Hello,

We are a young company that sells print-quality checks to electronics assemblers. Worn or bent squeegees on solder paste printers spoil their boards, and today the blades are judged by eye. We need a floor-standing squeegee blade inspection machine. An operator loads a squeegee and closes the machine. Within 20 s it should have pressed the blade at its printing force, up to 15 kgf, and shown where the edge does not touch. Gaps from 0.015 mm matter.

Blades are up to 500 mm long. Complete squeegees are 65 to 110 mm high, weigh up to 3 kg, and have two M6 threads 106 mm apart in the top of the holder. The edge is not always parallel to the holder, and that must not count as a fault. Operators stand and load with their hands between 0.9 and 1.3 m above the floor.

The halls run at 18 to 30 °C. There is 230 V single phase, with 600 W to spare, and often no compressed air. The cabinet with its fixed fittings gets 1.2 m of width and 0.85 m of depth; the screen may swing out over the aisle. A pallet truck that needs 110 mm under the machine must be able to move it, and some goods lifts stop us at 180 kg. The screen is a 21.5 inch one with a VESA 100 mount. People will lean on the keyboard's place with 100 N. Nothing may move under power while a hand can reach in.

We plan 60 machines a year, and the first five must be with users in four months. Parts and labour should stay near €9,000 each. Your sheet-metal and machine shop would build them; we cannot pay for dedicated tooling, and two fitters do all the assembly.

Regards

## Design

**1. What the machine has to hold still**

15 kgf is 147 N, pushed down on the blade and up on whatever carries it. That is a small force, but the result is a gap of 0.015 mm. Stiffness and a true reference therefore matter more than strength. The other real load is the 100 N hand on the keyboard, far out on an arm.

**2. Light under the edge, seen by one travelling camera**

The blade stands on a flat stone with a light bar in front of it and a camera behind. Where the edge lifts, light comes through. A probe along the edge would push a thin blade aside. A row of fixed cameras would scan faster, but needs a lens and camera for every short length of blade, which the €9,000 does not allow.

The camera runs behind the stone so that the front stays free for loading. Its lens is telecentric, so a small change of distance does not change the image scale. Travel is 600 mm, 50 past each end of the longest blade.

**3. A stone that the deck cannot bend**

The reference is a bought granite straight edge, grade 00, 650 x 80 x 75. At 147 N in the middle of its 360 mm support span it sags about 0.001 mm (FL³/48EI, E = 50 GPa).

The deck is aluminium. Over 12 K it grows about 0.07 mm more than granite in those 360 mm (17 x 10⁻⁶ x 360 x 12). So the stone is bolted at one end only, on two pads with spherical washers. At the other end it lies on a 12 mm land and can slide.

**4. A force that is set by a spring and read by a cell**

- **Drive.** With no air supply a cylinder is out. A servo turns a 16 x 5 ball screw. Pressing with 147 N takes 0.13 N m (147 x 0.005 / 2π / 0.9); the 200 W motor gives 0.64. A smaller motor would do, but this size also drives the scan axis. A brake holds the head when power is off.
- **Reading.** Motor torque would include the friction of nut and guides. A 50 kg load cell above the squeegee does not.
- **Softness.** A rigid head would turn hundredths of a millimetre into large force errors. The squeegee head floats 9 mm on two guide pins against a 21 N/mm spring, so 0.05 mm of travel is about 1 N. Head and spring hang from the cell alone. The bushings have no seals, because their drag would bypass the cell.
- **Level.** The mounting bar rolls on a 10 mm pin. A 1 mm gap at 23 mm from the pin allows 2.5° each way, so a crooked edge settles flat.
- **Overload.** At 180 N the cell's transmitter bars further descent, and the drive is limited to 250 N on the way down.

Travel is 100 mm, 80 of it downward. A squeegee 65 high touches after 64 and needs about 5 more for full force.

**5. A press that straddles the camera's path**

A single column behind the blade would stand in the camera's way. Two 16 mm uprights stand behind the scan unit and reach forward over it to a 12 mm back plate. The lens clamp passes 11 mm below that plate.

The blade is 101 mm ahead of the screw. At 250 N that is 25 N m, or 13 N m for each of the two size 15 guide blocks, against a catalogue static moment of about 100. The motor's peak thrust of 1.4 kN stays below the static rating of the bearing pair, about 2.7 kN for one 7001. In the upright's arm, 250 N at 318 mm gives 3 MPa (two sections of 16 x 72).

**6. One screw drive, made twice**

A belt would be cheaper for the camera and fast enough. A 16 x 10 screw lets both axes share motor bracket, bearing cap, nut housing, coupling and buffers, so brackets, caps and housings are made at twice the machine volume. 300 mm/s is 1,800 rpm, under the screw's whirling speed of roughly 4,000. The press stands 64 mm right of the middle, which leaves room at the left for the scan motor.

**7. Closing the chamber without a heavy lift**

One hood covers top and front, so loading is open from both. It weighs about 11.5 kg and pulls shut with 42 N m. Two 250 N gas springs give back 27 (500 N x 55 mm), which leaves about 18 N at the handle. With the handle at 1.3 m the hood pulls down with 47 N m. Springs of 200 N would give 43 there (400 N x 107 mm) and leave the rest to a raised arm; these give 54 and lift the hood on. Fully open they give 53 N m against 29, so the hood stays up. With one spring out of gas only 27 remain and it would fall on whoever is loading, so the open hood must be held by a catch that needs no gas, is released at 1.3 m or lower and stays locked while the hood's weight rests on it; releasing it costs a hand movement at each closing.

A hinge switch at the hood opens the safe torque off channels of both drives and sets the brake. The rear hatch comes off with six screws, and a hand could then reach the moving press. So a tongue on the hatch works a second switch, in series with the first. The fan behind the rear doors has a finger guard with 4 mm gaps on its inner side. The control supply stays on, so the axes keep their position. The emergency stop also drops the power contactor.

**8. Cabinet and mass**

A welded frame of 40 mm square tube carries a 10 mm aluminium deck. The deck weighs about 14 kg; in steel it would be 41, too much of a 180 kg limit. Panels are 1.0 and 1.2 mm steel, stiffened by folded edges. Levelling feet leave 137 mm under the frame.

**9. A screen that people lean on**

The arm has two 210 mm links and three friction pivots. Stretched out, the hand acts 700 mm from the shoulder: 70 N m, plus about 30 from the console's own weight. The thin housing wall cannot take that. A steel angle behind it leads the moment to the deck, which has extra screws into the frame there.

**10. Cables**

Most electrics sit on one panel that faces the rear doors. Leads drop through five grommets in the deck. The camera lead runs in a cable chain, and the screen's leads go under the arm.

**Making**

- Sheet: laser cut and folded; only the brow of hood and housings is rolled. The blanks of panels, housings, hood and tray are brushed before folding to break their edges.
- Frame: sawn tube, welded, powder coated as a whole.
- Machined pieces: 6061, milled from bar or plate and anodised. On each axis one rail lies against a milled wall, so rails need no aligning jig.
- Pins, pads and spacers: turned.
- Bought: stone, light, camera, lens, motors, screws, guides, load cell, hinges, gas springs, PC.

**Assembly and service**

1. Weld and coat frame, side housings and hood.
2. Fit the deck, then scan rail, drive and carriage; tighten nut and tail support last, then add camera and chain.
3. Set the stone, light bar and its cover.
4. Build the press lying on its back, stand it on the deck's dowels, then hang the head.
5. Fit the floor, wired panel and PC.
6. Fit housings, roof, rear wall, hood and gas springs.
7. Fit lower panels, doors and console.
8. Calibrate force and image scale; test earth and stop circuits.

For service, the rear doors open to the electrics and a screwed hatch to the press from behind.

**Check against the brief**

- 20 s: about 12.5 s of motion (3.5 down at 20 mm/s, 6 scan at 100 mm/s, 3 back); settling and image work to be tested.
- 0.015 mm gaps: to be tested. Deck flex under load is the main doubt; it has to be worked out, and may call for another bearer under the stone.
- 15 kgf: met, 147 N takes 0.13 of the motor's 0.64 N m.
- Blades to 500, squeegees 65 to 110 high, 3 kg, M6 at 106: met. The 129 mm from bar to stone leave 19 over the highest, and the lowest uses 69 of the 80 down; the stone is 650 long, the slots are 106 apart and two M6 screws carry the 30 N.
- Crooked edges: met to 2.5°.
- Hands at 0.9 to 1.3 m: met for loading, with the holder's top at 1.08 m, and for opening: the handle sits 55 mm up the hood's lower face, at 0.90 m (20 mm up it would be at 0.87), and from 1.3 m the gas lifts the hood on. Missed for closing: the open hood's handle is at about 1.9 m, so the hood needs a strap that can be pulled from 1.3 m. Hung from the handle, such a strap would be 0.65 m long and trail to 0.25 m with the hood shut. Where it goes must be worked out together with the catch. The model that follows has neither strap nor catch, and no machine can go to a user without them.
- 18 to 30 °C: the stone is free to slide; effect on the image to be tested.
- 230 V, 600 W: an estimate, to be measured; the axes move in turn, so PC (150), 24 V supply (120) and one motor (200) add up to 470 W before losses and starting peaks.
- Floor area: met with hood and doors shut, 1.06 x 0.74 m over isolator, shoulder bracket, handle and locks. The open hood reaches about 0.25 m ahead of the front panel, above 1.8 m. That makes 0.92 m, and about 1.02 m while it swings past a height of 1.5 m. Both are over the 0.85, and only the screen may swing out: the buyer must be asked, and if the answer is no, the hood must be made to fold.
- Pallet truck: met, 137 mm against 110.
- 180 kg: budget 141 kg; the pieces as drawn come nearer 160. To be weighed.
- VESA 100: met, four M4 holes at 100 x 100.
- 100 N lean: the acetal pivot bushes see about 23 MPa (100 N m over 25 mm, on 16 x 11). To be tested for creep; if they give, bronze ones must replace them.
- No powered motion when open: at the hood and the rear hatch, switches and relays provide for it, to be validated; the fan behind the rear doors is guarded on both sides.
- Five machines in four months: to be shown, once suppliers have given delivery times; no piece waits for dedicated tooling.
- €9,000: not costed; parts and labour must be priced before release. The single camera, shared screw drives and bought standard units serve it.
- 60 a year with two fitters: not shown; the hours are to be timed on the first five.

Open weakness: below about 35 N with a 1.3 kg squeegee, or 50 N with one of 3 kg (weight of head and squeegee plus spring preload), the spring does not yet yield, so light forces are harder to hold steady. The buyer has to name the lowest printing force; if it is less, a second spring, also hung from the cell, must carry the weight.

design.py (build123d, millimetres) builds the pieces and their assembly, and ends with product, the parts list, where each made piece names the folder of its shop programs. Its other words: bodies: what moves as one, the first standing still; joins: how the copies of a body hold; joints: a tree, each at 0 in the pose drawn; stops: copies that meet at the end of a range; loops: pins that close a linkage; couples: gears, screws, belts and cables; followers: pushed along until they touch; springs: their two ends; cables: drawn only; order: each copy with the way it comes from, and how far; show: about six seconds of the product at work; yearly: how many are made in a year; spec: the ratings, loads, sizes and flows of such a product; drives: what moves each axis; tools: tool points with their payload; unit: two parts of one bought reducer or screw; tolerances: datums, sizes and fits that matter, by piece. Part 1 of 5:

FILE: design.py
"""Automatic squeegee blade inspection machine.

A servo axis presses the squeegee on a granite reference through a load cell; a second one runs
a camera along the contact line, facing a backlight. x is right, y goes back from the front panel.
"""

import math
from functools import cache
from itertools import count

from build123d import *


# Cabinet
WIDTH, DEPTH, HEIGHT = 980, 645, 1520
CLEARANCE, SILL, DECK_TOP, DECK_T = 137, 855, 857, 10
SKIN, THIN, PAN = 1.2, 1.0, 30  # show panels, hidden panels, depth of a panel's flanges
EDGE_BREAK = 0.3  # on the cut edges that a hand meets; the flat blank is brushed to it on both sides
HALF = WIDTH / 2
PANEL_H, PANEL_Z = SILL - CLEARANCE, (SILL + CLEARANCE) / 2
PANEL_RETURNS = (28, 36)  # bottom and top, against the rails

# Frame of square tube
TUBE, TUBE_WALL, TUBE_R, ACCESS_D = 40, 2, 4, 12
FRAME_TOP = DECK_TOP - DECK_T
LEG_X, LEG_Y = HALF - PAN - TUBE / 2, (PAN + TUBE / 2, DEPTH - PAN - TUBE / 2)
LEG_L, MID_Y, BEARER_Y = FRAME_TOP - CLEARANCE, DEPTH / 2, 300
RAIL_Z = (CLEARANCE + TUBE / 2, FRAME_TOP - TUBE / 2)
LONG_RAIL_L, SIDE_RAIL_L = 2 * LEG_X - TUBE, LEG_Y[1] - LEG_Y[0] - TUBE
LONG_RAIL_BOLTS, LONG_RAIL_SEATS = (-350, 350), (-220, 220)
SIDE_RAIL_BOLTS, SIDE_RAIL_SEATS = (-190, 190), (-120, 120)
LONG_RAIL_POST_SEAT, SIDE_RAIL_POST_SEAT = 400, -200  # deck screws that lead the console's moment into the frame
FLOOR_Z, FLOOR_W, FLOOR_LIP = CLEARANCE + TUBE, LONG_RAIL_L - 4, 20
FLOOR_HOLES = [(x, y - MID_Y) for y in LEG_Y for x in LONG_RAIL_SEATS]

# Feet
FOOT_PLATE, FOOT_PLATE_T, FOOT_NUT = 72, 6, (30, 18)  # ISO 4032 M20
FOOT_D, FOOT_STEM, FOOT_H, FOOT_NUT_Z = 85, 20, 160, 58  # the lock nut is run up once the machine is levelled
CORNERS = [(x, y) for y in LEG_Y for x in (-LEG_X, LEG_X)]

# Side panels and rear doors
SIDE_L = DEPTH - PAN - 1
SIDE_Y = DEPTH - SIDE_L / 2
DOOR_W, DOOR_H, DOOR_GAP, DOOR_RISE = 456, PANEL_H - 12, 2, 4
DOOR_X, DOOR_PIN_X = DOOR_GAP + DOOR_W / 2, HALF - PAN - DOOR_GAP / 2
DOOR_HINGE_Z, DOOR_HINGE_HOLE, DOOR_OPEN = (-250, 250), 16, 173
LOCK_X, LOCK_Z, LOCK_D, LOCK_GRIP, LOCK_CAM_T, LOCK_WING = 45, 785, 19, PAN + TUBE + 1, 3, (8, 40, 18)
FAN_AT, FAN_SIZE, FAN_PITCH, FAN_BORE = (70, -170), 120, 105, 114
FAN_GUARD_T, FAN_GUARD_RINGS = 2, range(56, 7, -6)  # radii from the outside in; the rings are 2 wide and leave gaps of 4
ISOLATOR_AT, ISOLATOR_PITCH, INLET_AT, PORT_AT = (170, 230), 36, (170, 110), (-170, 130)
VENT_AT, VENT_SLOT, VENT_PITCH, VENT_COUNT = (-110, 230), (60, 5), (70, 12), (3, 8)
MOUNT_D = 22  # the standard panel hole of controls

# Side housings: the outline (y, z above the deck) that band, rim, ledge and hood follow
HOUSING_H, BULGE, BULGE_Z, BROW_R = HEIGHT - DECK_TOP, 35, 118, 60
OUTLINE = [(DEPTH, 0), (DEPTH, HOUSING_H), (0, HOUSING_H), (-BULGE, BULGE_Z), (0, 0)]
BAND_W, RIM_W, LEDGE_W = 105, 35, 24
RIM_X = HALF - BAND_W
LEDGE_X = RIM_X + SKIN - LEDGE_W / 2
WALL_FOOT, WALL_FOOT_Y = 52, (135, 600)  # flange on the deck
WALL_HOLES = [(449, y) for y in (170, 340, 560)]
BUTTON_X, STOP_Z, BUTTON_Z, BUTTON_D = -436, 1332, (1270, 1206), 19
LAMP_AT, LAMP_THREAD = (-433, 85), 20
ARM_CABLE_AT = (150, 905)  # its grommet passes a video or USB plug

# Roof and rear wall
ROOF_L, ROOF_H = 140, RIM_W - 1
ROOF_Y, ROOF_CABLE_Z, ROOF_CABLE_D = DEPTH - ROOF_L / 2, HEIGHT - 18, 12
ROOF_BOLT_Z, ROOF_BOLTS = HEIGHT - 13, (-55, -35, 35, 55)  # close under the fold, they keep the housings square to the hood
DOUBLER = (70, ROOF_L - 4 * SKIN, 3)  # under each hinge, from flange to flange
REAR_W, REAR_H, REAR_RETURN = 2 * RIM_X - 2, HOUSING_H - RIM_W, 22
REAR_Z, REAR_BOLT_Z = DECK_TOP + REAR_H / 2, (917, 1350)
HATCH_W, HATCH_H, HATCH_Z, HATCH_RIM, HATCH_FRAME_T = 488, 296, 1165, 19, 4
HATCH_HOLES = [(x * (HATCH_W + HATCH_RIM) / 2, y * 120) for x in (-1, 1) for y in (-1, 0, 1)]
HATCH_INSIDE, HATCH_SWITCH_FOOT, HATCH_TONGUE_T = SKIN + THIN + HATCH_FRAME_T, 7.5, 2  # the frame's inner face, from the hatch's outer one
HATCH_SWITCH_HOLES = [(x, (HATCH_H + HATCH_RIM) / 2) for x in (-20, 20)]
HATCH_TONGUE_HOLES = [(x, HATCH_H / 2 - 26) for x in (-11, 11)]
PULL_SIZE, PULL_AT = (76, 40), [(-165, 50), (165, 50)]

# Hood
HOOD_W, HOOD_T, HOOD_LIP, HOOD_GAP, HOOD_OPEN = 2 * RIM_X - 6, 32, 16, 5, 78
HOOD_BACK, HOOD_SILL = DEPTH - ROOF_L - HOOD_GAP, 4
HINGE_L, HINGE_T, HINGE_R, HINGE_PITCH = 55, 3, 5, 35
HOOD_PIN = (HOOD_BACK + HOOD_GAP / 2, HEIGHT + HINGE_R)
HOOD_HINGE_X, HOOD_HINGE_HOLE = (-300, 0, 300), 54
STIFFENER, STIFFENER_Y = (65, 15), (-132, -408)  # width and depth; places ahead of the pin
HANDLE_PITCH, HANDLE_UP, HANDLE_H, HANDLE_BAR = 300, 55, 56, 24
PAD_Y, PAD_H = (100, 420), RIM_W - HOOD_T
STRUT_X, STRUT_Y, STRUT_TUBE, STRUT_PLUG_T, STUD_REACH = 315, 400, 25, 10, 17
STRUT_Z = HEIGHT - RIM_W - SKIN - STRUT_TUBE / 2
STRUT_ARM_L = HALF - SKIN - STRUT_X - STUD_REACH - STRUT_PLUG_T
STRUT_BODY, STRUT_D, STRUT_ROD, STRUT_PISTON, STRUT_CRIMP = 255, 18, 10, 8, 20
LUG_L, LUG_T, LUG_FOOT, LUG_PITCH, LUG_DROP = 60, 3, 25, 40, 29
LUG_Z = -HINGE_R - SKIN - STIFFENER[1]
STRUT_BALL = (STIFFENER_Y[1] - LUG_PITCH / 2, LUG_Z - LUG_DROP)

# Reference stone, backlight and its cover
PRESS_X, BLADE_Y = 64, 212
STONE, STONE_RISE, STONE_WASHER = (650, 80, 75), 20, (8.4, 24, 6.8)  # DIN 6319 spherical washer in its seat
STONE_PAD, STONE_REST_LAND, STONE_REST_CONE = (30, STONE_RISE - STONE_WASHER[2]), 12, 4
STONE_TOP = DECK_TOP + STONE_RISE + STONE[2]
STONE_FEET, STONE_REST_AT = [(-180, -20), (-180, 20)], (180, 0)  # bolted at one end; the other slides as the deck warms
COVER_L, COVER_Y, COVER_H, COVER_BROW, COVER_STEP = 690, 100, 104, 35, 15
COVER_TOP, COVER_FOOT, COVER_EAR = 60, 30, 22
COVER_HOLES = [(x, -9) for x in (-(COVER_L + COVER_EAR) / 2, 325)]  # both are reached from above
LIGHT, LIGHT_Y, LIGHT_Z, LIGHT_PITCH = (COVER_L + 2, 24, 30), 138, 944, 14
LIGHT_BRACKET, LIGHT_BRACKET_T = (22, 40, 101), 2
LIGHT_FOOT_HOLES = [(14, -10), (14, 10)]

# Screw drive, the same on both axes; x runs from the motor flange along the screw
AXIS_H, BRACKET_W, BRACKET_BASE, BRACKET_FLANGE = 32, 62, 14, 14
BOSS_X, BOSS_W, BOSS_H = (64, 92), 38, 51
BRACKET_HOLES = [(x, y) for x in (40, 71, 85) for y in (-25, 25)]
BRACKET_DOWELS = [(55, -25), (55, 25)]
MOTOR_SIZE, MOTOR_PCD, MOTOR_PILOT, MOTOR_SHAFT, MOTOR_FLANGE = 60, 70, 50, 14, 8  # 60 mm servo flange
MOTOR_PITCH = MOTOR_PCD / math.sqrt(2)
PRESS_MOTOR_L, SCAN_MOTOR_L = 100, 76
COUPLING_X, COUPLING_D, COUPLING_L = 15, 30, 40
BEARING, BEARING_X, TAIL_BEARING = (12, 28, 8), 74, (10, 26, 8)  # 7001 pair and 6000
CAP_T, CAP_PITCH, CAP_GAP, CAP_BORE = 6, 28, 0.3, 22  # the gap lets the screws preload the pair
SPACER_D, SPACER_L, LOCK_NUT_H = 16, 11, 6
SCREW_D, SCREW_SEAT_D, SCREW_START, SCREW_THREAD = 16, 10, 42, (56, 65)
PRESS_LEAD, SCAN_LEAD, PRESS_SCREW_END = 5, 10, 340
NUT_D, NUT_FLANGE, NUT_PCD, PRESS_NUT_L, SCAN_NUT_L = 28, (48, 40, 10), 38, 32, 37  # DIN 69051 nuts
NUT_HOLES = [(NUT_PCD / 2 * math.cos(math.radians(a)), NUT_PCD / 2 * math.sin(math.radians(a))) for a in (-45, 0, 45, 135, 180, 225)]
NUT_FLOAT = 0.3  # a side: the nut finds the screw's axis before its flange is tightened
HOUSING_L, HOUSING_W, HOUSING_PITCH = 40, 52, (24, 40)
TABLE_H, TABLE_T = 53, 10  # underside and thickness of both carriage plates
RAIL, RAIL_PITCH, BLOCK, BLOCK_PITCH, BLOCK_THREAD = 15, 60, (61, 34, 28), 26, 5  # HGH15CA guide
RAIL_BED, RAIL_BED_SIDE, RAIL_BED_END = 2, 3, 7  # a milled bed whose wall is the rail's datum: depth, spare width and length
RISER_L, RISER_H, BLOCK_SINK = 40, TABLE_H + RAIL_BED - BLOCK[2], 6.2
BUFFER_D, BUFFER_H, BUFFER_Z, OVERRUN = 16, 15, 13, 2  # 580 N/mm along its axis; the nut housing meets it so far past the range
BUFFER_Y, HOUSING_GAP = -40, 3  # beside the screw, clear of the nut's flange; the press's upper one lies behind its screw
BUFFER_BLOCK, BUFFER_HEAD, BUFFER_BLOCK_HOLES = (34, BUFFER_D, 12), (14, 22), (19, 29)  # foot, and the head that takes the stud
SENSOR, SENSOR_HOLES, SENSOR_GAP = (40, 18, 10), [(29, -5), (29, 5)], 5
FLAG, FLAG_T, FLAG_HOLES = (30, 21, 60), 1.5, [(-10, 0), (-22, 0)]

# Press unit; heights are above the floor
PLATE_Y, PLATE_Z, PLATE = 345, 995, (414, 337, 12)
PRESS_FLANGE_Z, PRESS_RAIL_X, PRESS_RAIL_Z, PRESS_RAIL_L = 1360, 158, 1144, 270
PRESS_RANGE, TEST_FORCE = (-80, 20), 147  # 15 kgf on squeegees from 55 high
UPRIGHT_X, UPRIGHT_T, UPRIGHT_Y, UPRIGHT_W = 198, 16, 530, 80
UPRIGHT_ARM, UPRIGHT_BOLT_Z, UPRIGHT_DOWEL_Z, UPRIGHT_FOOT_HOLES = (1020, 1092), (1036, 1076), 1056, (12, 34)
UPRIGHT_REACH = UPRIGHT_Y - PLATE_Y - PLATE[2]
UPRIGHT_KEY_Y, UPRIGHT_KEY = 60, (5.05, 13)  # a cross slot in each foot takes a dowel of the deck
CROSS_Z, CROSS_W, CROSS_SPAN, CROSS_NUT = 1123, 358, (-27, 45), 25
STRIP, STRIP_X, STRIP_Z, STRIP_HOLES = (25, 211, 12), 211.5, 1136, [(-8.5, -25), (-8.5, 85)]
PRESS_SENSOR_X = CROSS_W / 2 + SENSOR_GAP
PRESS_SENSOR_Z = (1173, CROSS_Z + CROSS_SPAN[1] - FLAG[1] + PRESS_RANGE[0])  # home stays made from 5 up into the buffer; the limit trips at the lower end
STRIP_ROWS = (range(-15, 46, 10), range(-15, 16, 10))  # tapped holes about each sensor, by which it is moved

# Force head; heights are from the roll pin
# It hangs from the load cell alone: the spring and both stops of the float lie between the cell's hub and the yoke.
ROLL_Z, FLOAT, ROLL_GAP = 1122, 9, 1
HEAD_GAP = 1  # left round the head at both ends of the float, so that no force passes the cell
CROSS_FACE = PLATE_Y - TABLE_H - TABLE_T - BLADE_Y  # from the blade back to the cross plate
CELL_D, CELL_Z, CELL_H, CELL_PCD, CELL_HUB = 62, 44, 25, 40, (16, 2)
CELL_HOLES = [(CELL_PCD / 2 * math.sin(math.radians(a)), -CELL_PCD / 2 * math.cos(math.radians(a))) for a in (0, 120, 240)]
CELL_ARM_T, CELL_ARM_LEG, CELL_ARM_NOSE, CELL_ARM_FOOT = 16, 14, 28, 7
BAR, BAR_TOP = (226, 40, 21), -20
BAR_SLOT_X, BAR_NOTCH_X, BAR_NOTCH = 53, 83, (28, 10)
YOKE_CAP_T, YOKE_CAP_HOLES = 4, [(-14, 36), (14, 36)]
YOKE_W, YOKE_Y, YOKE_Z, YOKE_R = 46, (-23, 49), (BAR_TOP + ROLL_GAP, CELL_Z - HEAD_GAP - FLOAT - YOKE_CAP_T), 16
ROLL = round(math.degrees(math.atan(ROLL_GAP / (YOKE_W / 2))), 1)
LUG, ROLL_LUG_PITCH, ROLL_PIN, ROLL_HEAD, ROLL_SET_Y = (36, 16, 29), 22, (10, 46), (20, 3), 17  # inside the yoke
CUP_D, CUP_BORE, CUP_BRIM, CUP_T, CUP_PLAY = 27, 23, 33, 3, 0.7
SPRING_D, SPRING_WIRE, SPRING_FREE, SPRING_COILS = 22, 2.6, 26.5, 3  # 21 N/mm: the test force takes 5.2 of the float
SPRING_Z = (13, CELL_Z - CELL_HUB[1] - CUP_T)
GUIDE_X, GUIDE_Y, GUIDE_BLOCK, GUIDE_BLOCK_PITCH = 43, 41, (28, 44, 30), 14
GUIDE_Z, GUIDE_BUSH, GUIDE_PIN = YOKE_Z[0] + FLOAT + HEAD_GAP, (12, 21, 30), 12  # LM12 without seals, whose drag would pass the cell
GUIDE_SEAT = GUIDE_BUSH[1] + 0.04  # room for retaining compound; a press fit would pinch the balls
GUIDE_BRIDGE = CELL_ARM_FOOT - 1 - GUIDE_Z
PIN_BAR, PIN_BAR_PITCH, PIN_SEAT, STOP_WASHER = (110, 24, 12), 24, 8, (32, 4)
GUIDE_PIN_L = PIN_SEAT + FLOAT + GUIDE_BLOCK[2] + 2 * HEAD_GAP
THUMB_HEAD, THUMB_NECK, THUMB_L, THUMB_PLAIN = (20, 13), (14, 5), 30, 12
HOLDER_TOP, HOLDER_BODY, CLAMP_Y, CLAMP_PITCH = (215, 30, 23), (321, 23, 36), -8, 46.5
BLADE_T, BLADE_ANGLE, BLADE_SHOW, DAM_T = 0.3, 60, 14, 6
HOLDER_Z = BAR_TOP - BAR[2]
TOUCH = ROLL_Z + HOLDER_Z - HOLDER_TOP[2] - HOLDER_BODY[2] - BLADE_SHOW - STONE_TOP  # travel until the edge meets the stone

# Scan unit, behind the stone
SCAN_STROKE, CAMERA_X = 600, -176
SCAN_RANGE = (PRESS_X - SCAN_STROKE / 2 - CAMERA_X, PRESS_X + SCAN_STROKE / 2 - CAMERA_X)
SCAN_FLANGE_X, SCAN_Y, SCAN_RAIL_Y, SCAN_RAIL_L = -368, 440, 372, 670
TAIL_X, TAIL_T, TAIL_BASE, TAIL_HOLES = 420, 20, 16, [(0, -25), (0, 25)]
TAIL_END = TAIL_X + TAIL_T / 2 - SCAN_FLANGE_X
CARRIAGE_W, CARRIAGE_Y, SCAN_FLAG_X = 100, (-90, 40), 37
CARRIAGE_Z = DECK_TOP + TABLE_H
LENS_Y, LENS_L, LENS_D, LENS_NOSE = BLADE_Y + 65, 115, 28, (38, 45)
CAMERA = (29, 42)
CLAMP, CLAMP_PITCH_X, CLAMP_SLIT, CLAMP_BOLT_Z = (50, 16, 74), 40, 4, 24
CLAMP_BELOW = STONE_TOP - CARRIAGE_Z
CHAIN_Y, CHAIN_W, CHAIN_H, CHAIN_PITCH, CHAIN_TURN = 505, 40, 26, 30, 30  # a link turns so many degrees on the next
CHAIN_LINKS, CHAIN_LYING, CHAIN_T, CHAIN_PIN, CHAIN_PLAY = 25, 15, 2, 6, 0.2
CHAIN_RISE = CHAIN_PITCH / math.tan(math.radians(CHAIN_TURN / 2))
CHAIN_FIXED_X, CHAIN_MOVING_X, CHAIN_END_L, CHAIN_END_HOLE = 94, -30, 40, 28  # the end pins, on the deck and from the carriage's middle
CHAIN_ARM_X, CHAIN_ARM_T, CHAIN_ARM_HOLES = (-45, -18), 2, [(-32, 12), (-32, 26)]
CHAIN_SHELF = DECK_TOP + CHAIN_RISE - CARRIAGE_Z - CHAIN_T

# Console
SHOULDER, LINK_Z, LINK_L, LINK = (528, 72), 918, 210, 36
LINK_W = 50
ELBOW_ANGLE, CONSOLE_ANGLE = -95, -16
SHOULDER_RANGE, ELBOW_RANGE, SWIVEL_RANGE = (-85, 90), (-15, 135), (-15, 45)
PIVOT_D, PIVOT_HEAD, PIVOT_BUSH, FORK_PLAY = 16, (32, 10), (18, 12, 24, 1), 1.6
THRUST_WASHER, DISC_SPRING = (17, 30, 3), (16.3, 31.5, 1.25, 1.85)  # DIN 2093 B 31.5, 2.15 high when free: 1 kN and 3 N m as set
DRAW_WASHER, DRAW_SINK, DRAW_GAP = (6.6, 22, 2), (23, 5.5), 0.85  # a screw draws the pin down to set the friction
STOP_R, STOP_PIN, STOP_GROOVE = 19, (8, 24), (8.5, 7)
STOP_SCREW, STOP_DOG, STOP_REACH = (10, 20), (7, 5.25), 4.5  # ISO 4028; it is backed out to free a link from its fork
CLEVIS_BACK, CLEVIS_WALL, CLEVIS_W, CLEVIS_NOSE, CLEVIS_Z = SHOULDER[0] - HALF, 12, 76, 20, (-18, 52)
CLEVIS_GAP = (-PIVOT_BUSH[3], LINK + PIVOT_BUSH[3] + FORK_PLAY)
CLEVIS_BOLTS = [(y, z) for y in (-29, 29) for z in (8, 29)]
CLEVIS_SINK = (14, 6.5)  # takes a cap screw's head, or a nut and its socket wrench
LINK_POCKETS, LINK_POCKET = [(68, 76), (151, 44)], (38, 28)
DUCT_X, DUCT, DUCT_SLANT, DUCT_HOLES = (38, 195), (36, 25), 12, (117, 185)
ARM_POST, ARM_POST_HOLES = (75, 125, 12), [(x, y) for x in (36, 64) for y in (-24, 24)]
POST_W, POST_T, POST_TOP, POST_KNEE, POST_LEAN, POST_TOE = 124, 6, 262, 3, 30, -230
MONITOR, MONITOR_HUMP, MONITOR_LOBE, MONITOR_Z, VESA = (494, 14, 298), 38, (18, 6), 200, 100  # VESA 100
TRAY, TRAY_T, TRAY_Y, TRAY_Z, TRAY_LIP = (484, 220), 3, -190, -117, 15
TRAY_RELIEF = 2 * TRAY_T + 0.5  # the side lips end so far from the front, clear of its bend
TRAY_STUDS = [(x, y) for x in (-45, 45) for y in (-120, -210)]
KEYBOARD, KEYBOARD_AT, KEY_PITCH = (300, 132, 14), (-82, -218), 19
MOUSE_PAD, MOUSE_PAD_AT, MOUSE_AT = (144, 180, 2), (148, -200), (170, -232)
SCANNER_AT, SCANNER_GRIP = (178, -262, -146), 28

# Electrics in the lower cabinet, as seen from the rear doors
BACK_PANEL, BACK_PANEL_T, BACK_PANEL_Z, BACK_PANEL_LIP = (2 * LEG_X + 30, 460), 3, 545, 22
BACK_PANEL_BOLTS, RIVET_NUT = (-180, 180), (7, 14, 10, 1)  # M5: hole, length, flange and its thickness
DIN_RAIL, DIN_AT, DIN_HOLES = (35, 7.5, 580), (130, 125), (-240, 0, 240)  # EN 60715
TERMINAL_X, LEAKAGE_X, BREAKER_X, CONTACTOR_X = (380, -120), 320, (260, 200), 140
SUPPLY_X, RELAY_X, TRANSMITTER_X = 80, (20, -20), -60
TERMINAL_H, BREAKER_H, CONTACTOR_H, SUPPLY_H, MODULE_H = 56, 82, 76, 124, 100
TRUNK, TRUNK_Y, TRUNK_HOLES, TRUNK_SLOT = (820, 40, 50), 15, (-370, 10, 370), (8, 20)
DRIVE, DRIVE_X, DRIVE_Y, DRIVE_PITCH = (42, 140, 135), (160, 80), -120, 156
FILTER, FILTER_AT, FILTER_PITCH = (64, 50, 30), (260, -110), 76
BOARD, BOARD_AT, BOARD_PITCH, STANDOFF = (140, 90, 1.6), (-200, -110), (130, 80), 12
SOCKET_Y, HEADER_Y = 34, -34  # the row of plugs on the board, and the motion card's header
SOCKET_X = {"supply": 55, "fan": 45, "press top": 34, "press bottom": 22, "scan left": 10, "scan right": -2, "start": -12, "guard": -22, "lamp": -35, "backlight": -47, "brake": -56}
EARTH_BAR, EARTH_AT, EARTH_PITCH = (158, 10, 26), (340, -175), 146
EARTH_WAYS = [7 * (8.5 - k) for k in range(18)]
EARTH_STUD_AT, WALL_EARTH_AT, DECK_EARTH_AT = (170, -270), (590, 880), (-385, 190)
STUD_L, STUD_FLANGE_D, STUD_FLANGE = 10, 13, 1.5  # the lug lies on the bare flange, clear of the coat
ROOF_EARTH_AT, REAR_EARTH_AT, HOOD_EARTH_AT, TOOTHED_WASHER = (-350, 555), (-200, 880), (-327, -88), (4.3, 8, 0.5)
PC, PC_AT, PC_PITCH = (280, 230, 170), (230, 85), (300, 180)
SADDLE, SADDLE_PITCH, SADDLE_FOOT, SADDLE_AT = (12, 22, 6.4), 34, 3, (400, 1056)  # room under a saddle; its place on the uprights
SADDLE_HOLES = [(0, -SADDLE_PITCH / 2), (0, SADDLE_PITCH / 2)]
GROMMET, GROMMET_AT = 40, [(-385, 240), (-345, 355), (160, CHAIN_Y), (350, 545), (-392, 550)]

# Standard threads: pitch, clearance hole, counterbore, and the heads and nuts that go with them
PITCH = {3: 0.5, 4: 0.7, 5: 0.8, 6: 1, 8: 1.25, 10: 1.5}
FREE = {3: 3.4, 4: 4.5, 5: 5.5, 6: 6.6, 8: 9}
COUNTERBORE = {4: (8, 4.2), 5: (10, 5.4), 6: (11, 6.5)}
CAP_HEAD = {3: (5.5, 2.5), 4: (7, 3), 5: (8.5, 4), 6: (10, 5), 8: (13, 6)}  # diameter, key
BUTTON_HEAD = {3: (5.7, 1.65, 2), 4: (7.6, 2.2, 2.5), 5: (9.5, 2.75, 3), 6: (10.5, 3.3, 4)}  # diameter, height, key
CLINCH = {3: (4.2, 6.3), 4: (5.4, 7.9), 5: (6.4, 8.7)}  # hole, body
DOWEL, DOWEL_SEAT, DOWEL_SLIP, DOWEL_SUNK = (5, 20), 4.98, 5.03, 8  # ISO 2338; its press and slip fits, and its depth in a plate
LEAD_IN = 0.5

UP, DOWN, LEFT, RIGHT, FRONT, BACK = (0, 0, 1), (0, 0, -1), (-1, 0, 0), (1, 0, 0), (0, -1, 0), (0, 1, 0)
ON_FLOOR = (Align.CENTER, Align.CENTER, Align.MIN)
HANGING = (Align.CENTER, Align.CENTER, Align.MAX)


# Patterns and places


def grid(dx, dy, x=0, y=0):
    return [(x + i * dx / 2, y + k * dy / 2) for i in (-1, 1) for k in (-1, 1)]


def shifted(points, dx, dy):
    return [(x + dx, y + dy) for x, y in points]


def on_x(points, x):
    return [(x, y, z) for y, z in points]


def on_y(points, y):
    return [(x, y, z) for x, z in points]


def on_z(points, z):
    return [(x, y, z) for x, y in points]


def frame(origin, x_way, z_way):
    return Plane(origin, x_dir=x_way, z_dir=z_way).location


def seats(points, way, within=Location()):
    """Places whose z axis points out of a face, as a screw's head does."""
    return [within * Plane(point, z_dir=way).location for point in points]


def rail_holes(length):
    spaces = length // RAIL_PITCH - 1
    return [(k - spaces / 2) * RAIL_PITCH for k in range(spaces + 1)]


def level(a, b, z):
    """The point of the line a-b at height z."""
    return (a[0] + (b[0] - a[0]) * (z - a[1]) / (b[1] - a[1]), z)


def buffer_faces(housing, span, lanes):
    """Where the two buffers of a screw drive are seated, each with the way in which its block lies."""
    return [(housing + end + way * (HOUSING_L / 2 + OVERRUN + BUFFER_H), y, way) for end, y, way in zip(span, lanes, (-1, 1))]


def buffer_block_holes(faces):
    return [(x + way * hole, y) for x, y, way in faces for hole in BUFFER_BLOCK_HOLES]


HOUSING_X = (PRESS_FLANGE_Z - CROSS_Z - CROSS_NUT, CAMERA_X - SCAN_FLANGE_X)
BUFFER_FACES = [buffer_faces(HOUSING_X[0], (-PRESS_RANGE[1], -PRESS_RANGE[0]), (0, BUFFER_Y)), buffer_faces(HOUSING_X[1], SCAN_RANGE, (BUFFER_Y, BUFFER_Y))]


def inset(corners, by):
    """The line that runs to the left of the corners at that distance."""
    points = [Vector(c) for c in corners]
    normals = [Vector(UP).cross(b - a).normalized() for a, b in zip(points, points[1:])]
    pairs = zip([normals[0], *normals], [*normals, normals[-1]])
    moved = [p + (m + n) * (by / (1 + m.dot(n))) for p, (m, n) in zip(points, pairs)]
    return [(p.X, p.Y) for p in moved]


def standing(corners):
    """The same line with both ends carried to the deck."""
    return [level(*corners[:2], 0), *corners[1:-1], level(*corners[-2:], 0)]


# Features


def outline(corners, radii=0):
    """A closed sketch through the corners, each rounded by its radius."""
    with BuildSketch() as sketch:
        with BuildLine():
            FilletPolyline(*corners, radius=radii, close=True)
        make_face()
    return sketch.sketch


def folded(corners, t, radii=None):
    """The section of a sheet that lies to the left of the corners; radii are inside, one thickness if left out."""
    radii = radii or [t] * (len(corners) - 2)
    turns = [(Vector(b) - Vector(a)).cross(Vector(c) - Vector(b)).Z > 0 for a, b, c in zip(corners, corners[1:], corners[2:])]
    near = [r + t * left for r, left in zip(radii, turns)]
    far = [r + t * (not left) for r, left in zip(radii, turns)]
    return outline([*corners, *inset(corners, t)[::-1]], [0, *near, 0, 0, *far[::-1], 0])


def sweep_x(sketch, x0, x1, mode=Mode.ADD):
    """Extrudes a (y, z) sketch along x."""
    extrude(Plane.YZ.offset(x0) * sketch, amount=x1 - x0, dir=RIGHT, mode=mode)


def sweep_y(sketch, y0, y1, mode=Mode.ADD):
    """Extrudes an (x, z) sketch along y."""
    extrude(Plane.XZ.offset(-y0) * sketch, amount=y1 - y0, dir=BACK, mode=mode)


def sweep_z(sketch, z0, z1, mode=Mode.ADD):
    """Extrudes an (x, y) sketch along z."""
    extrude(Plane.XY.offset(z0) * sketch, amount=z1 - z0, dir=UP, mode=mode)


def spin(profile, axis=Axis.Z, mode=Mode.ADD):
    """Revolves (radius, z) corners about z, or (x, radius) corners about x."""
    revolve(Plane.XZ * outline(profile), axis, mode=mode)


def slab(x, y, z, mode=Mode.ADD):
    """A block between two values of x, of y and of z."""
    with Locations((sum(x) / 2, sum(y) / 2, sum(z) / 2)):
        Box(abs(x[1] - x[0]), abs(y[1] - y[0]), abs(z[1] - z[0]), mode=mode)


def both(size):
    return (-size / 2, size / 2)


def bosses(points, way, d, height):
    with Locations(*seats(points, way)):
        Cylinder(d / 2, height, align=ON_FLOOR)


def holes(points, way, d, depth):
    """Holes into the face that looks that way."""
    with Locations(*seats(points, way)):
        Cylinder(d / 2, depth, align=HANGING, mode=Mode.SUBTRACT)


def tapped(points, way, size, depth):
    """Blind threads, drilled three pitches deeper."""
    holes(points, way, size, depth)
    holes(points, way, size - PITCH[size], depth + 3 * PITCH[size])


def counterbored(points, way, size, depth, sink=None):
    holes(points, way, FREE[size], depth)
    holes(points, way, COUNTERBORE[size][0], sink or COUNTERBORE[size][1])


def bored(points, way, d, depth):
    """Close holes with a lead-in."""
    holes(points, way, d, depth)
    with Locations(*seats(points, way)):
        Cone(d / 2, d / 2 + LEAD_IN, LEAD_IN, align=HANGING, mode=Mode.SUBTRACT)


def hexagon(across, z0, z1, mode=Mode.ADD):
    with BuildSketch(Plane.XY.offset(z0)) as sketch:
        RegularPolygon(across / 2, 6, major_radius=False)
    extrude(sketch.sketch, amount=z1 - z0, mode=mode)


def rounded(length, width, radius, x=0, y=0):
    a, b, c, d = grid(length, width, x, y)
    return outline([a, c, d, b], radius)


def rail_bed(length, place, datum):
    """A pocket along x in the face z = 0; with datum, its wall toward -y touches the rail."""
    sweep_z(place * rounded(length + 2 * RAIL_BED_END, RAIL + RAIL_BED_SIDE, 6, y=datum * RAIL_BED_SIDE / 2), -RAIL_BED, 0, Mode.SUBTRACT)


def break_edges(faces, t, size):
    """Chamfers both edges of those faces that are cut through a sheet; size 0 leaves them as the laser does."""
    def across(edge):
        return abs(edge.length - t) < 0.001

    if size:
        chamfer([edge for face in faces if any(map(across, face.edges())) for edge in face.edges() if not across(edge)], size)


def sheet_metal(sweep, section, span, t, edge):
    """A sheet of that section, swept over the span, with its edges broken."""
    with BuildPart(mode=Mode.PRIVATE) as part:
        sweep(section, *span)
        break_edges(part.faces(), t, edge)
    add(part.part)


def pan(width, height, depth, t, sides=0, ends=(0, 0), edge=0):
    """A sheet on z = 0 with four flanges; sides and ends are the returns that fold in from them."""
    def section(span, first, last):
        corners = [(-span / 2, depth), (-span / 2, 0), (span / 2, 0), (span / 2, depth)]
        return folded([(first - span / 2, depth)] * bool(first) + corners + [(span / 2 - last, depth)] * bool(last), t)

    sheet_metal(sweep_y, section(width, sides, sides), both(height - 4 * t), t, edge)
    sheet_metal(sweep_x, section(height, *ends), both(width - 4 * t), t, edge)


def square_tube(size, length, plane):
    with BuildSketch(plane) as sketch:
        RectangleRounded(size, size, TUBE_R)
        RectangleRounded(size - 2 * TUBE_WALL, size - 2 * TUBE_WALL, TUBE_R - TUBE_WALL, mode=Mode.SUBTRACT)
    extrude(sketch.sketch, amount=length)


# Standard parts


@cache
def make_cap_screw(size, length):
    head, key = CAP_HEAD[size]
    with BuildPart() as part:
        spin([(0, -length), (0.38 * size, -length), (size / 2, 0.12 * size - length), (size / 2, 0), (head / 2, 0), (head / 2, 0.9 * size), (head / 2 - 0.1 * size, size), (0, size)])
        hexagon(key, 0.45 * size, size, Mode.SUBTRACT)
    return part.part


@cache
def make_button_screw(size, length):
    head, height, key = BUTTON_HEAD[size]
    with BuildPart() as part:
        spin([(0, -length), (0.38 * size, -length), (size / 2, 0.12 * size - length), (size / 2, 0), (head / 2, 0), (head / 2, 0.2 * height), (0.4 * head, 0.6 * height), (0.26 * head, height), (0, height)])
        hexagon(key, 0.4 * height, height, Mode.SUBTRACT)
    return part.part


@cache
def make_set_screw(size, length):
    with BuildPart() as part:
        spin([(0, -length), (0.38 * size, -length), (size / 2, 0.12 * size - length), (size / 2, 0), (0, 0)])
        hexagon(size / 2, -3, 0, Mode.SUBTRACT)
    return part.part


@cache
def make_stop_screw():
    (d, length), (dog, reach) = STOP_SCREW, STOP_DOG
    with BuildPart() as part:
        spin([(0, -length), (dog / 2, -length), (dog / 2, reach - length), (d / 2, reach - length), (d / 2, 0), (0, 0)])
        hexagon(d / 2, -4, 0, Mode.SUBTRACT)
    return part.part


@cache
def make_nut(size, across, height):
    with BuildPart() as part:
        hexagon(across, 0, height)
        holes([(0, 0, height)], UP, size, height)
    return part.part


@cache
def make_lock_nut(size, across, height):
    r, body = across / 2 - 0.4, 0.74 * height
    with BuildPart() as part:
        hexagon(across, 0, body)
        spin([(0, body), (r, body), (r, 0.9 * height), (r - 0.1 * height, height), (0, height)])
        holes([(0, 0, height)], UP, size, height)
    return part.part


@cache
def make_clinch_nut(size):
    hole, body = CLINCH[size]
    with BuildPart() as part:
        spin([(size / 2, -0.9), (hole / 2, -0.9), (hole / 2, 0), (body / 2, 0), (body / 2, 2), (size / 2, 2)])
    return part.part


def make_rivet_nut():
    hole, length, flange, t = RIVET_NUT
    with BuildPart() as part:
        spin([(2.5, -length), (hole / 2, -length), (hole / 2, 0), (flange / 2, 0), (flange / 2, t), (2.5, t)])
    return part.part


@cache
def make_ring(bore, outside, height):
    with BuildPart() as part:
        Cylinder(outside / 2, height, align=ON_FLOOR)
        Hole(bore / 2)
    return part.part


@cache
def make_dowel(d, length):
    with BuildPart() as part:
        Cylinder(d / 2, length, align=ON_FLOOR)
        chamfer(part.edges().filter_by(GeomType.CIRCLE), d / 10)
    return part.part


def make_e_clip():
    with BuildPart() as part:
        Cylinder(7, 0.9, align=ON_FLOOR)
        Hole(3.5)
        slab((0, 7), both(5.8), (0, 0.9), Mode.SUBTRACT)
    return part.part


@cache
def make_grommet(hole, wall):
    r = hole / 2
    with BuildPart() as part:
        spin([(r - 3, 2), (r + 4, 2), (r + 4, 0), (r, 0), (r, -wall), (r + 0.8, -wall), (r - 1, -wall - 3), (r - 3, -wall - 3)])
    return part.part


# Frame and lower cabinet


def make_rear_leg():
    with BuildPart() as part:
        square_tube(TUBE, LEG_L, Plane.XY)
    return part.part


def make_front_leg():
    with BuildPart() as part:
        square_tube(TUBE, LEG_L, Plane.XY)
        holes([(0, TUBE / 2, BACK_PANEL_Z - CLEARANCE + z) for z in BACK_PANEL_BOLTS], BACK, RIVET_NUT[0], TUBE_WALL)
    return part.part


def frame_rail(length, bolts, seats_on_top):
    """Each screw bears on one wall from inside; the wall across from it has a countersunk hole for its head."""
    with BuildPart() as part:
        square_tube(TUBE, length, Plane.YZ.offset(-length / 2))
        for side, d, drill in ((1, FREE[5] + 1, holes), (-1, ACCESS_D, bored)):
            drill([(x, -side * TUBE / 2, 0) for x in bolts], (0, -side, 0), d, TUBE_WALL)
            drill([(x, 0, side * TUBE / 2) for x in seats_on_top], (0, 0, side), d, TUBE_WALL)
    return part.part


def make_long_rail():
    return frame_rail(LONG_RAIL_L, LONG_RAIL_BOLTS, (*LONG_RAIL_SEATS, LONG_RAIL_POST_SEAT))


def make_side_rail():
    return frame_rail(SIDE_RAIL_L, SIDE_RAIL_BOLTS, (*SIDE_RAIL_SEATS, SIDE_RAIL_POST_SEAT))


def make_foot_plate():
    with BuildPart() as part:
        sweep_z(rounded(FOOT_PLATE, FOOT_PLATE, 5), 0, FOOT_PLATE_T)
        Hole(FOOT_STEM / 2 + 1)
    return part.part


def make_levelling_foot():
    r = FOOT_D / 2
    with BuildPart() as part:
        revolve(Plane.XZ * outline([(0, 0), (r, 0), (r, 17), (14, 22), (0, 22)], [0, 2, 4, 0, 0]), Axis.Z)
        hexagon(22, 22, 32)
        bosses([(0, 0, 32)], UP, FOOT_STEM, FOOT_H - 32)
    return part.part


def make_floor():
    with BuildPart() as part:
        sweep_y(folded([(-FLOOR_W / 2, FLOOR_LIP), (-FLOOR_W / 2, 0), (FLOOR_W / 2, 0), (FLOOR_W / 2, FLOOR_LIP)], SKIN), *both(DEPTH - 2 * PAN - 4))
        holes(on_z(FLOOR_HOLES, SKIN), UP, CLINCH[5][0], SKIN)
        holes(on_z(grid(*PC_PITCH, *PC_AT), SKIN), UP, CLINCH[4][0], SKIN)
    return part.part


def panel_nuts(bolts, shift=0):
    """Where a lower panel's returns meet the bolts through the rails."""
    return [(x + shift, z - PANEL_Z) for z in RAIL_Z for x in bolts]


def make_front_panel(edge=EDGE_BREAK):
    with BuildPart() as part:
        pan(WIDTH, PANEL_H, PAN, SKIN, ends=PANEL_RETURNS, edge=edge)
        holes(on_z(panel_nuts(LONG_RAIL_BOLTS), PAN), UP, CLINCH[5][0], SKIN)
    return part.part


DOOR_HINGE_ROWS = [z + k for z in DOOR_HINGE_Z for k in both(HINGE_PITCH)]


def side_panel(rear, edge):
    """rear: 1 or -1, the end that carries a door."""
    pan(SIDE_L, PANEL_H, PAN, THIN, ends=PANEL_RETURNS, edge=edge)
    holes(on_z(panel_nuts(SIDE_RAIL_BOLTS, rear * (MID_Y - SIDE_Y)), PAN), UP, CLINCH[5][0], THIN)
    holes([(rear * SIDE_L / 2, y, HALF - DOOR_PIN_X - DOOR_HINGE_HOLE) for y in DOOR_HINGE_ROWS], (rear, 0, 0), CLINCH[5][0], THIN)


ISOLATOR_HOLES = grid(ISOLATOR_PITCH, ISOLATOR_PITCH)


def make_left_panel(edge=EDGE_BREAK):
    with BuildPart() as part:
        side_panel(1, edge)
        for points, d in (([FAN_AT], FAN_BORE), (grid(FAN_PITCH, FAN_PITCH, *FAN_AT) + shifted(ISOLATOR_HOLES, *ISOLATOR_AT), FREE[4]), ([ISOLATOR_AT, INLET_AT], MOUNT_D + 0.3)):
            holes(on_z(points, 0), DOWN, d, THIN)
    return part.part


def make_right_panel(edge=EDGE_BREAK):
    with BuildPart() as part:
        side_panel(-1, edge)
        holes(on_z([PORT_AT], 0), DOWN, MOUNT_D + 0.3, THIN)
        with BuildSketch():
            with Locations(VENT_AT), GridLocations(*VENT_PITCH, *VENT_COUNT):
                SlotOverall(*VENT_SLOT)
        extrude(amount=THIN, mode=Mode.SUBTRACT)
        break_edges(part.faces(Select.LAST), THIN, edge)
    return part.part


def door(side, edge):
    with BuildPart() as part:
        pan(DOOR_W, DOOR_H, PAN, THIN, edge=edge)
        holes([(side * (DOOR_PIN_X - DOOR_HINGE_HOLE - DOOR_X), y - DOOR_RISE, 0) for y in DOOR_HINGE_ROWS], DOWN, CLINCH[5][0], THIN)
        holes([(side * (LOCK_X - DOOR_X), LOCK_Z - PANEL_Z - DOOR_RISE, 0)], DOWN, LOCK_D + 0.3, THIN)
    return part.part


def make_left_door(edge=EDGE_BREAK):
    return door(-1, edge)


def make_right_door(edge=EDGE_BREAK):
    return door(1, edge)


def hinge_leaf(hole, side):
    """A leaf on a face HINGE_R under the pin; side 1 has the outer knuckles and the pin, side -1 the middle one."""
    third = HINGE_L / 6
    knuckles = [(-HINGE_L / 2, -third - 0.2), (third + 0.2, HINGE_L / 2)] if side > 0 else [(-third, third)]
    plate = (-HINGE_R, HINGE_T - HINGE_R)
    sweep_z(rounded(HINGE_L, hole + 3 - HINGE_R / 2 + 2, 2, y=side * (hole + 9 + HINGE_R / 2 + 2) / 2), *plate)
    for x0, x1 in knuckles:
        bosses([(x0, 0, 0)], RIGHT, 2 * HINGE_R - 0.4, x1 - x0)
        slab((x0, x1), (0, side * (HINGE_R + 4)), plate)
    holes([(x, side * hole, plate[1]) for x in both(HINGE_PITCH)], UP, FREE[5], HINGE_T)
    if side > 0:
        bosses([(-HINGE_L / 2, 0, 0)], RIGHT, HINGE_R, HINGE_L)
    else:
        holes([(third, 0, 0)], RIGHT, HINGE_R + 0.1, 2 * third)


@cache
def make_hinge_leaf(hole, side):
    with BuildPart() as part:
        hinge_leaf(hole, side)
    return part.part


def make_hinge_switch():
    with BuildPart() as part:
        hinge_leaf(HOOD_HINGE_HOLE, 1)
        sweep_z(rounded(16, 62, 3, y=ROOF_Y - HOOD_PIN[0] - 23), -HINGE_R, 6)
    return part.part


def make_lock_body():
    with BuildPart() as part:
        spin([(4.05, -4), (11, -4), (13, 0), (LOCK_D / 2, 0), (LOCK_D / 2, LOCK_GRIP - 2), (4.05, LOCK_GRIP - 2)])
    return part.part


def make_lock_spindle():
    """Its wing is the door's pull, and holds the keyway."""
    t, span, height = LOCK_WING
    face = -7 - height
    with BuildPart() as part:
        spin([(0, face), (7, face), (7, -4.1), (4, -4.1), (4, LOCK_GRIP - 1.9), (6, LOCK_GRIP - 1.9), (6, LOCK_GRIP + 0.1), (0, LOCK_GRIP + 0.1)])
        sweep_x(rounded(span, height, 5, y=face + height / 2), *both(t))
        slab(both(8), both(8), (LOCK_GRIP, LOCK_GRIP + LOCK_CAM_T))
        slab(both(1.5), both(8), (face, face + 6), Mode.SUBTRACT)
        holes([(0, 0, LOCK_GRIP + LOCK_CAM_T)], UP, 6, 14)
    return part.part


def make_lock_cam():
    with BuildPart() as part:
        sweep_z(rounded(18, 39, 6, y=10.5), 0, LOCK_CAM_T)
        slab(both(8.1), both(8.1), (0, LOCK_CAM_T), Mode.SUBTRACT)
    return part.part


def scan_sensor_places():
    """The sensing face of each end sensor of the scan axis; the flag's leading edge reaches its middle at the end of the range."""
    return [frame((CAMERA_X + end + SCAN_FLAG_X + edge, SCAN_Y + CARRIAGE_Y[0] - SENSOR_GAP, DECK_TOP), FRONT, UP) for end, edge in zip(SCAN_RANGE, both(FLAG[1]))]


DECK_FRAME_HOLES = [(x, y) for y in (*LEG_Y, BEARER_Y) for x in LONG_RAIL_SEATS] + [(x, MID_Y + y) for x in (-LEG_X, LEG_X) for y in SIDE_RAIL_SEATS]
DECK_FRAME_HOLES += [(LONG_RAIL_POST_SEAT, LEG_Y[0]), (LEG_X, MID_Y + SIDE_RAIL_POST_SEAT)]
DECK_WALL_HOLES = [(side * x, y) for side in (-1, 1) for x, y in WALL_HOLES]
DECK_POST_HOLES = [(HALF - SKIN - x, SHOULDER[1] - y) for x, y in ARM_POST_HOLES]
DECK_LIGHT_HOLES = [(PRESS_X + side * (LIGHT[0] / 2 + x), LIGHT_Y + y) for side in (-1, 1) for x, y in LIGHT_FOOT_HOLES]
DECK_COVER_HOLES = shifted(COVER_HOLES, PRESS_X, COVER_Y)
DECK_STONE_HOLES, DECK_REST_HOLES = (shifted(points, PRESS_X, BLADE_Y) for points in (STONE_FEET, [STONE_REST_AT]))
DECK_UPRIGHT_HOLES = [(PRESS_X + x, UPRIGHT_Y + y) for x in (-UPRIGHT_X, UPRIGHT_X) for y in UPRIGHT_FOOT_HOLES]
DECK_DOWEL_HOLES = shifted(BRACKET_DOWELS, SCAN_FLANGE_X, SCAN_Y)
DECK_KEY_HOLES = [(PRESS_X + x, UPRIGHT_Y + UPRIGHT_KEY_Y) for x in (-UPRIGHT_X, UPRIGHT_X)]
DECK_RAIL_HOLES = [(PRESS_X + x, SCAN_RAIL_Y) for x in rail_holes(SCAN_RAIL_L)]
DECK_BUFFER_HOLES = shifted(buffer_block_holes(BUFFER_FACES[1]), SCAN_FLANGE_X, SCAN_Y)
DECK_CHAIN_HOLES = [(CHAIN_FIXED_X + CHAIN_END_HOLE, CHAIN_Y + y) for y in both(CHAIN_W / 2)]

DECK_SENSOR_HOLES = [(place.position.X + y, place.position.Y - x) for place in scan_sensor_places() for x, y in SENSOR_HOLES]


def make_deck():
    threads = {
        3: DECK_SENSOR_HOLES,
        4: DECK_LIGHT_HOLES + DECK_RAIL_HOLES + DECK_COVER_HOLES + DECK_CHAIN_HOLES + [DECK_EARTH_AT],
        5: DECK_FRAME_HOLES + DECK_WALL_HOLES + DECK_BUFFER_HOLES + shifted(BRACKET_HOLES, SCAN_FLANGE_X, SCAN_Y) + shifted(TAIL_HOLES, TAIL_X, SCAN_Y),
        6: DECK_POST_HOLES,
    }
    with BuildPart() as part:
        sweep_z(rounded(WIDTH - 2 * PAN - 1, DEPTH - 2 * PAN - 1, 4, y=MID_Y), -DECK_T, 0)
        rail_bed(SCAN_RAIL_L, Pos(PRESS_X, SCAN_RAIL_Y), datum=True)
        for size, points in threads.items():
            holes(on_z(points, 0), UP, size, DECK_T)
        holes(on_z(DECK_DOWEL_HOLES + DECK_KEY_HOLES, 0), UP, DOWEL_SEAT, DECK_T)
        holes(on_z(DECK_REST_HOLES, 0), UP, FREE[6], DECK_T)
        holes(on_z(DECK_STONE_HOLES + DECK_UPRIGHT_HOLES, 0), UP, FREE[8], DECK_T)
        holes(on_z(GROMMET_AT, 0), UP, GROMMET, DECK_T)
    return part.part


# Side housings, roof and rear wall; the housings' origins lie on the deck, in line with the front panel

INSIDE_BAND = standing(inset(OUTLINE, SKIN))
INSIDE_RIM = standing(inset(OUTLINE, RIM_W))
BAND_RADII = [SKIN, BROW_R - SKIN, SKIN]
FACE_WAY = Vector(0, -(HOUSING_H - BULGE_Z), BULGE).normalized()


def on_face(x, z):
    """The point of the left band's upper front face at that height above the floor."""
    return (x, level(OUTLINE[2], OUTLINE[3], z - DECK_TOP)[0], z)


def band(edge):
    sheet_metal(sweep_x, folded(OUTLINE, SKIN, BAND_RADII), both(BAND_W), SKIN, edge)


def make_right_band(edge=EDGE_BREAK):
    with BuildPart() as part:
        band(edge)
    return part.part


def make_left_band(edge=EDGE_BREAK):
    home = Vector(BAND_W / 2 - HALF, 0, DECK_TOP)
    with BuildPart() as part:
        band(edge)
        holes([Vector(on_face(BUTTON_X, STOP_Z)) - home], FACE_WAY, MOUNT_D + 0.3, SKIN)
        holes([Vector(on_face(BUTTON_X, z)) - home for z in BUTTON_Z], FACE_WAY, BUTTON_D + 0.3, SKIN)
        holes([Vector(*LAMP_AT, HEIGHT) - home], UP, LAMP_THREAD + 0.3, SKIN)
    return part.part


def housing_wall(side, edge):
    """The outer face lies on x = 0, and the foot flange points to -side."""
    rear, *top, front = INSIDE_BAND
    corners = [level(rear, top[0], 2 * SKIN), *top, level(top[-1], front, 2 * SKIN)]
    sheet_metal(sweep_x, outline(corners, [0, *BAND_RADII, 0]), sorted((0, -side * SKIN)), SKIN, edge)
    sheet_metal(sweep_y, folded([(-side * WALL_FOOT, 0), (0, 0), (0, 10)][::side], SKIN), WALL_FOOT_Y, SKIN, edge)
    holes([(side * (x - HALF), y, SKIN) for x, y in WALL_HOLES], UP, FREE[5] + 1, SKIN)


def make_left_wall(edge=EDGE_BREAK):
    with BuildPart() as part:
        housing_wall(-1, edge)
    return part.part


def make_right_wall(edge=EDGE_BREAK):
    with BuildPart() as part:
        housing_wall(1, edge)
        holes(on_x(shifted(CLEVIS_BOLTS, SHOULDER[1], LINK_Z - DECK_TOP), 0), RIGHT, FREE[6] + 1, SKIN)
        holes(on_x(shifted([ARM_CABLE_AT], 0, -DECK_TOP), 0), RIGHT, GROMMET, SKIN)
    return part.part


def make_rim(edge=EDGE_BREAK):
    with BuildPart() as part:
        sheet_metal(sweep_x, outline(INSIDE_BAND + INSIDE_RIM[::-1], [0, *BAND_RADII, 0, 0, 2 * SKIN, BROW_R - RIM_W, 2 * SKIN, 0]), both(SKIN), SKIN, edge)
        holes([(SKIN / 2, ROOF_Y + y, ROOF_BOLT_Z - DECK_TOP) for y in ROOF_BOLTS], RIGHT, CLINCH[5][0], SKIN)
        holes([(SKIN / 2, ROOF_Y, ROOF_CABLE_Z - DECK_TOP)], RIGHT, ROOF_CABLE_D, SKIN)
    return part.part


def make_ledge(edge=EDGE_BREAK):
    with BuildPart() as part:
        sheet_metal(sweep_x, folded(INSIDE_RIM, SKIN, [SKIN, BROW_R - RIM_W - SKIN, SKIN]), both(LEDGE_W), SKIN, edge)
        holes([(0, DEPTH - RIM_W, z - DECK_TOP) for z in REAR_BOLT_Z], BACK, FREE[5] + 1, SKIN)
    return part.part


def make_strut_arm():
    with BuildPart() as part:
        square_tube(STRUT_TUBE, STRUT_ARM_L, Plane.XY)
    return part.part


def make_strut_plug():
    with BuildPart() as part:
        sweep_z(rounded(STRUT_TUBE, STRUT_TUBE, TUBE_R), 0, STRUT_PLUG_T)
        Hole(4)
    return part.part


HOOD_HINGE_COLUMNS = [x + k for x in HOOD_HINGE_X for k in both(HINGE_PITCH)]
ROOF_HINGE_Y = HOOD_PIN[0] + HOOD_HINGE_HOLE - ROOF_Y


def make_roof(edge=EDGE_BREAK):
    """Drawn upside down, as it is folded."""
    with BuildPart() as part:
        pan(2 * RIM_X, ROOF_L, ROOF_H, SKIN, edge=edge)
        holes([(x, ROOF_HINGE_Y, 0) for x in HOOD_HINGE_COLUMNS], DOWN, FREE[5] + 1, SKIN)
        holes([(-HOOD_HINGE_X[0], 0, 0)], DOWN, ROOF_CABLE_D, SKIN)
        for way in (LEFT, RIGHT):
            holes([(way[0] * RIM_X, y, HEIGHT - ROOF_BOLT_Z) for y in ROOF_BOLTS], way, FREE[5] + 1, SKIN)
            holes([(way[0] * RIM_X, 0, HEIGHT - ROOF_CABLE_Z)], way, ROOF_CABLE_D, SKIN)
    return part.part


def make_roof_doubler():
    width, length, t = DOUBLER
    with BuildPart() as part:
        sweep_z(rounded(width, length, 3), 0, t)
        holes([(x, ROOF_HINGE_Y, 0) for x in both(HINGE_PITCH)], DOWN, CLINCH[5][0], t)
        Hole(ROOF_CABLE_D / 2)
    return part.part


def make_rear_wall(edge=EDGE_BREAK):
    with BuildPart() as part:
        pan(REAR_W, REAR_H, RIM_W, THIN, sides=REAR_RETURN, edge=edge)
        holes([(x, z - REAR_Z, RIM_W) for x in (-LEDGE_X, LEDGE_X) for z in REAR_BOLT_Z], UP, CLINCH[5][0], THIN)
        sweep_z(rounded(HATCH_W, HATCH_H, 3, y=HATCH_Z - REAR_Z), 0, THIN, Mode.SUBTRACT)
        break_edges(part.faces(Select.LAST), THIN, edge)
        holes(on_z(shifted(HATCH_HOLES + HATCH_SWITCH_HOLES, 0, HATCH_Z - REAR_Z), 0), DOWN, FREE[5], THIN)
    return part.part


def make_hatch_frame(edge=EDGE_BREAK):
    with BuildPart() as part:
        sweep_z(rounded(HATCH_W + 2 * HATCH_RIM, HATCH_H + 2 * HATCH_RIM, 2), 0, HATCH_FRAME_T)
        sweep_z(rounded(HATCH_W, HATCH_H, 3), 0, HATCH_FRAME_T, Mode.SUBTRACT)
        break_edges(part.faces(), HATCH_FRAME_T, edge)
        holes(on_z(HATCH_HOLES + HATCH_SWITCH_HOLES, 0), DOWN, 4, HATCH_FRAME_T)
    return part.part


def make_hatch(edge=EDGE_BREAK):
    with BuildPart() as part:
        sheet_metal(sweep_z, rounded(HATCH_W + 2 * HATCH_RIM, HATCH_H + 2 * HATCH_RIM, 5), (0, SKIN), SKIN, edge)
        holes(on_z(HATCH_HOLES, 0), DOWN, FREE[5], SKIN)
        holes(on_z(HATCH_TONGUE_HOLES, 0), DOWN, FREE[4], SKIN)
        for at in PULL_AT:
            sweep_z(rounded(*PULL_SIZE, 2, *at), 0, SKIN, Mode.SUBTRACT)
    return part.part


def make_hatch_switch():
    """From the opening's upper edge; it hangs over the opening to take the tongue."""
    with BuildPart() as part:
        slab(both(60), (-17, 1), (0, 30))
        slab(both(60), (-17, 18), (0, HATCH_SWITCH_FOOT))
        slab(both(17), (-11, -7), (0, 24), Mode.SUBTRACT)
        holes([(x, y - HATCH_H / 2, 0) for x, y in HATCH_SWITCH_HOLES], DOWN, FREE[4], HATCH_SWITCH_FOOT)
    return part.part


def make_hatch_tongue():
    """From the same edge, on the hatch's inner face."""
    with BuildPart() as part:
        slab(both(34), (-34, -8), (0, HATCH_TONGUE_T))
        slab(both(14), (-10, -8), (0, 26))
        holes([(x, y - HATCH_H / 2, 0) for x, y in HATCH_TONGUE_HOLES], DOWN, FREE[4], HATCH_TONGUE_T)
    return part.part


def make_flush_pull():
    length, width = PULL_SIZE
    with BuildPart() as part:
        sweep_z(rounded(length + 8, width + 8, 4), -2, 0)
        sweep_z(rounded(length - 0.2, width - 0.2, 2), 0, 16)
        sweep_z(rounded(length - 3, width - 3, 2), -2, 14.5, Mode.SUBTRACT)
        for side in (-1, 1):
            y = side * (width / 2 - 0.2)
            sweep_x(outline([(y, SKIN + 0.1), (y + side * 0.7, SKIN + 0.1), (y, 6)]), *both(30))
    return part.part


def make_stop_button():
    with BuildPart() as part:
        spin([(0, -14), (MOUNT_D / 2, -14), (MOUNT_D / 2, 0), (14.5, 0), (14.5, 8), (9, 8), (9, 14), (0, 14)])
        revolve(Plane.XZ * outline([(0, 14), (15, 14), (15, 25), (0, 27)], [0, 1, 4, 0]), Axis.Z)
        slab(both(15), both(15), (-45, -14))
    return part.part


def make_push_button():
    with BuildPart() as part:
        spin([(0, -32), (7, -32), (7, -22), (BUTTON_D / 2, -22), (BUTTON_D / 2, 0), (11, 0), (10, 2), (7.5, 2), (7.5, 1), (7, 1), (7, 3), (0, 3)])
    return part.part


def make_lamp_stalk():
    with BuildPart() as part:
        corners = [(0, -15), (LAMP_THREAD / 2, -15), (LAMP_THREAD / 2, 0), (17, 0), (12, 102), (25, 104), (25, 160), (0, 160)]
        revolve(Plane.XZ * outline(corners, [0, 0, 0, 0, 3, 8, 0, 0]), Axis.Z)
    return part.part


def make_lamp_lens():
    with BuildPart() as part:
        Cylinder(25, 76, align=ON_FLOOR)
        fillet(part.edges().group_by(Axis.Z)[-1], 4)
        holes([(0, 0, 0)], DOWN, 46, 72)
    return part.part


# Hood, drawn shut, about its hinge pin

HOOD_TOE = level(OUTLINE[3], OUTLINE[4], HOOD_SILL)
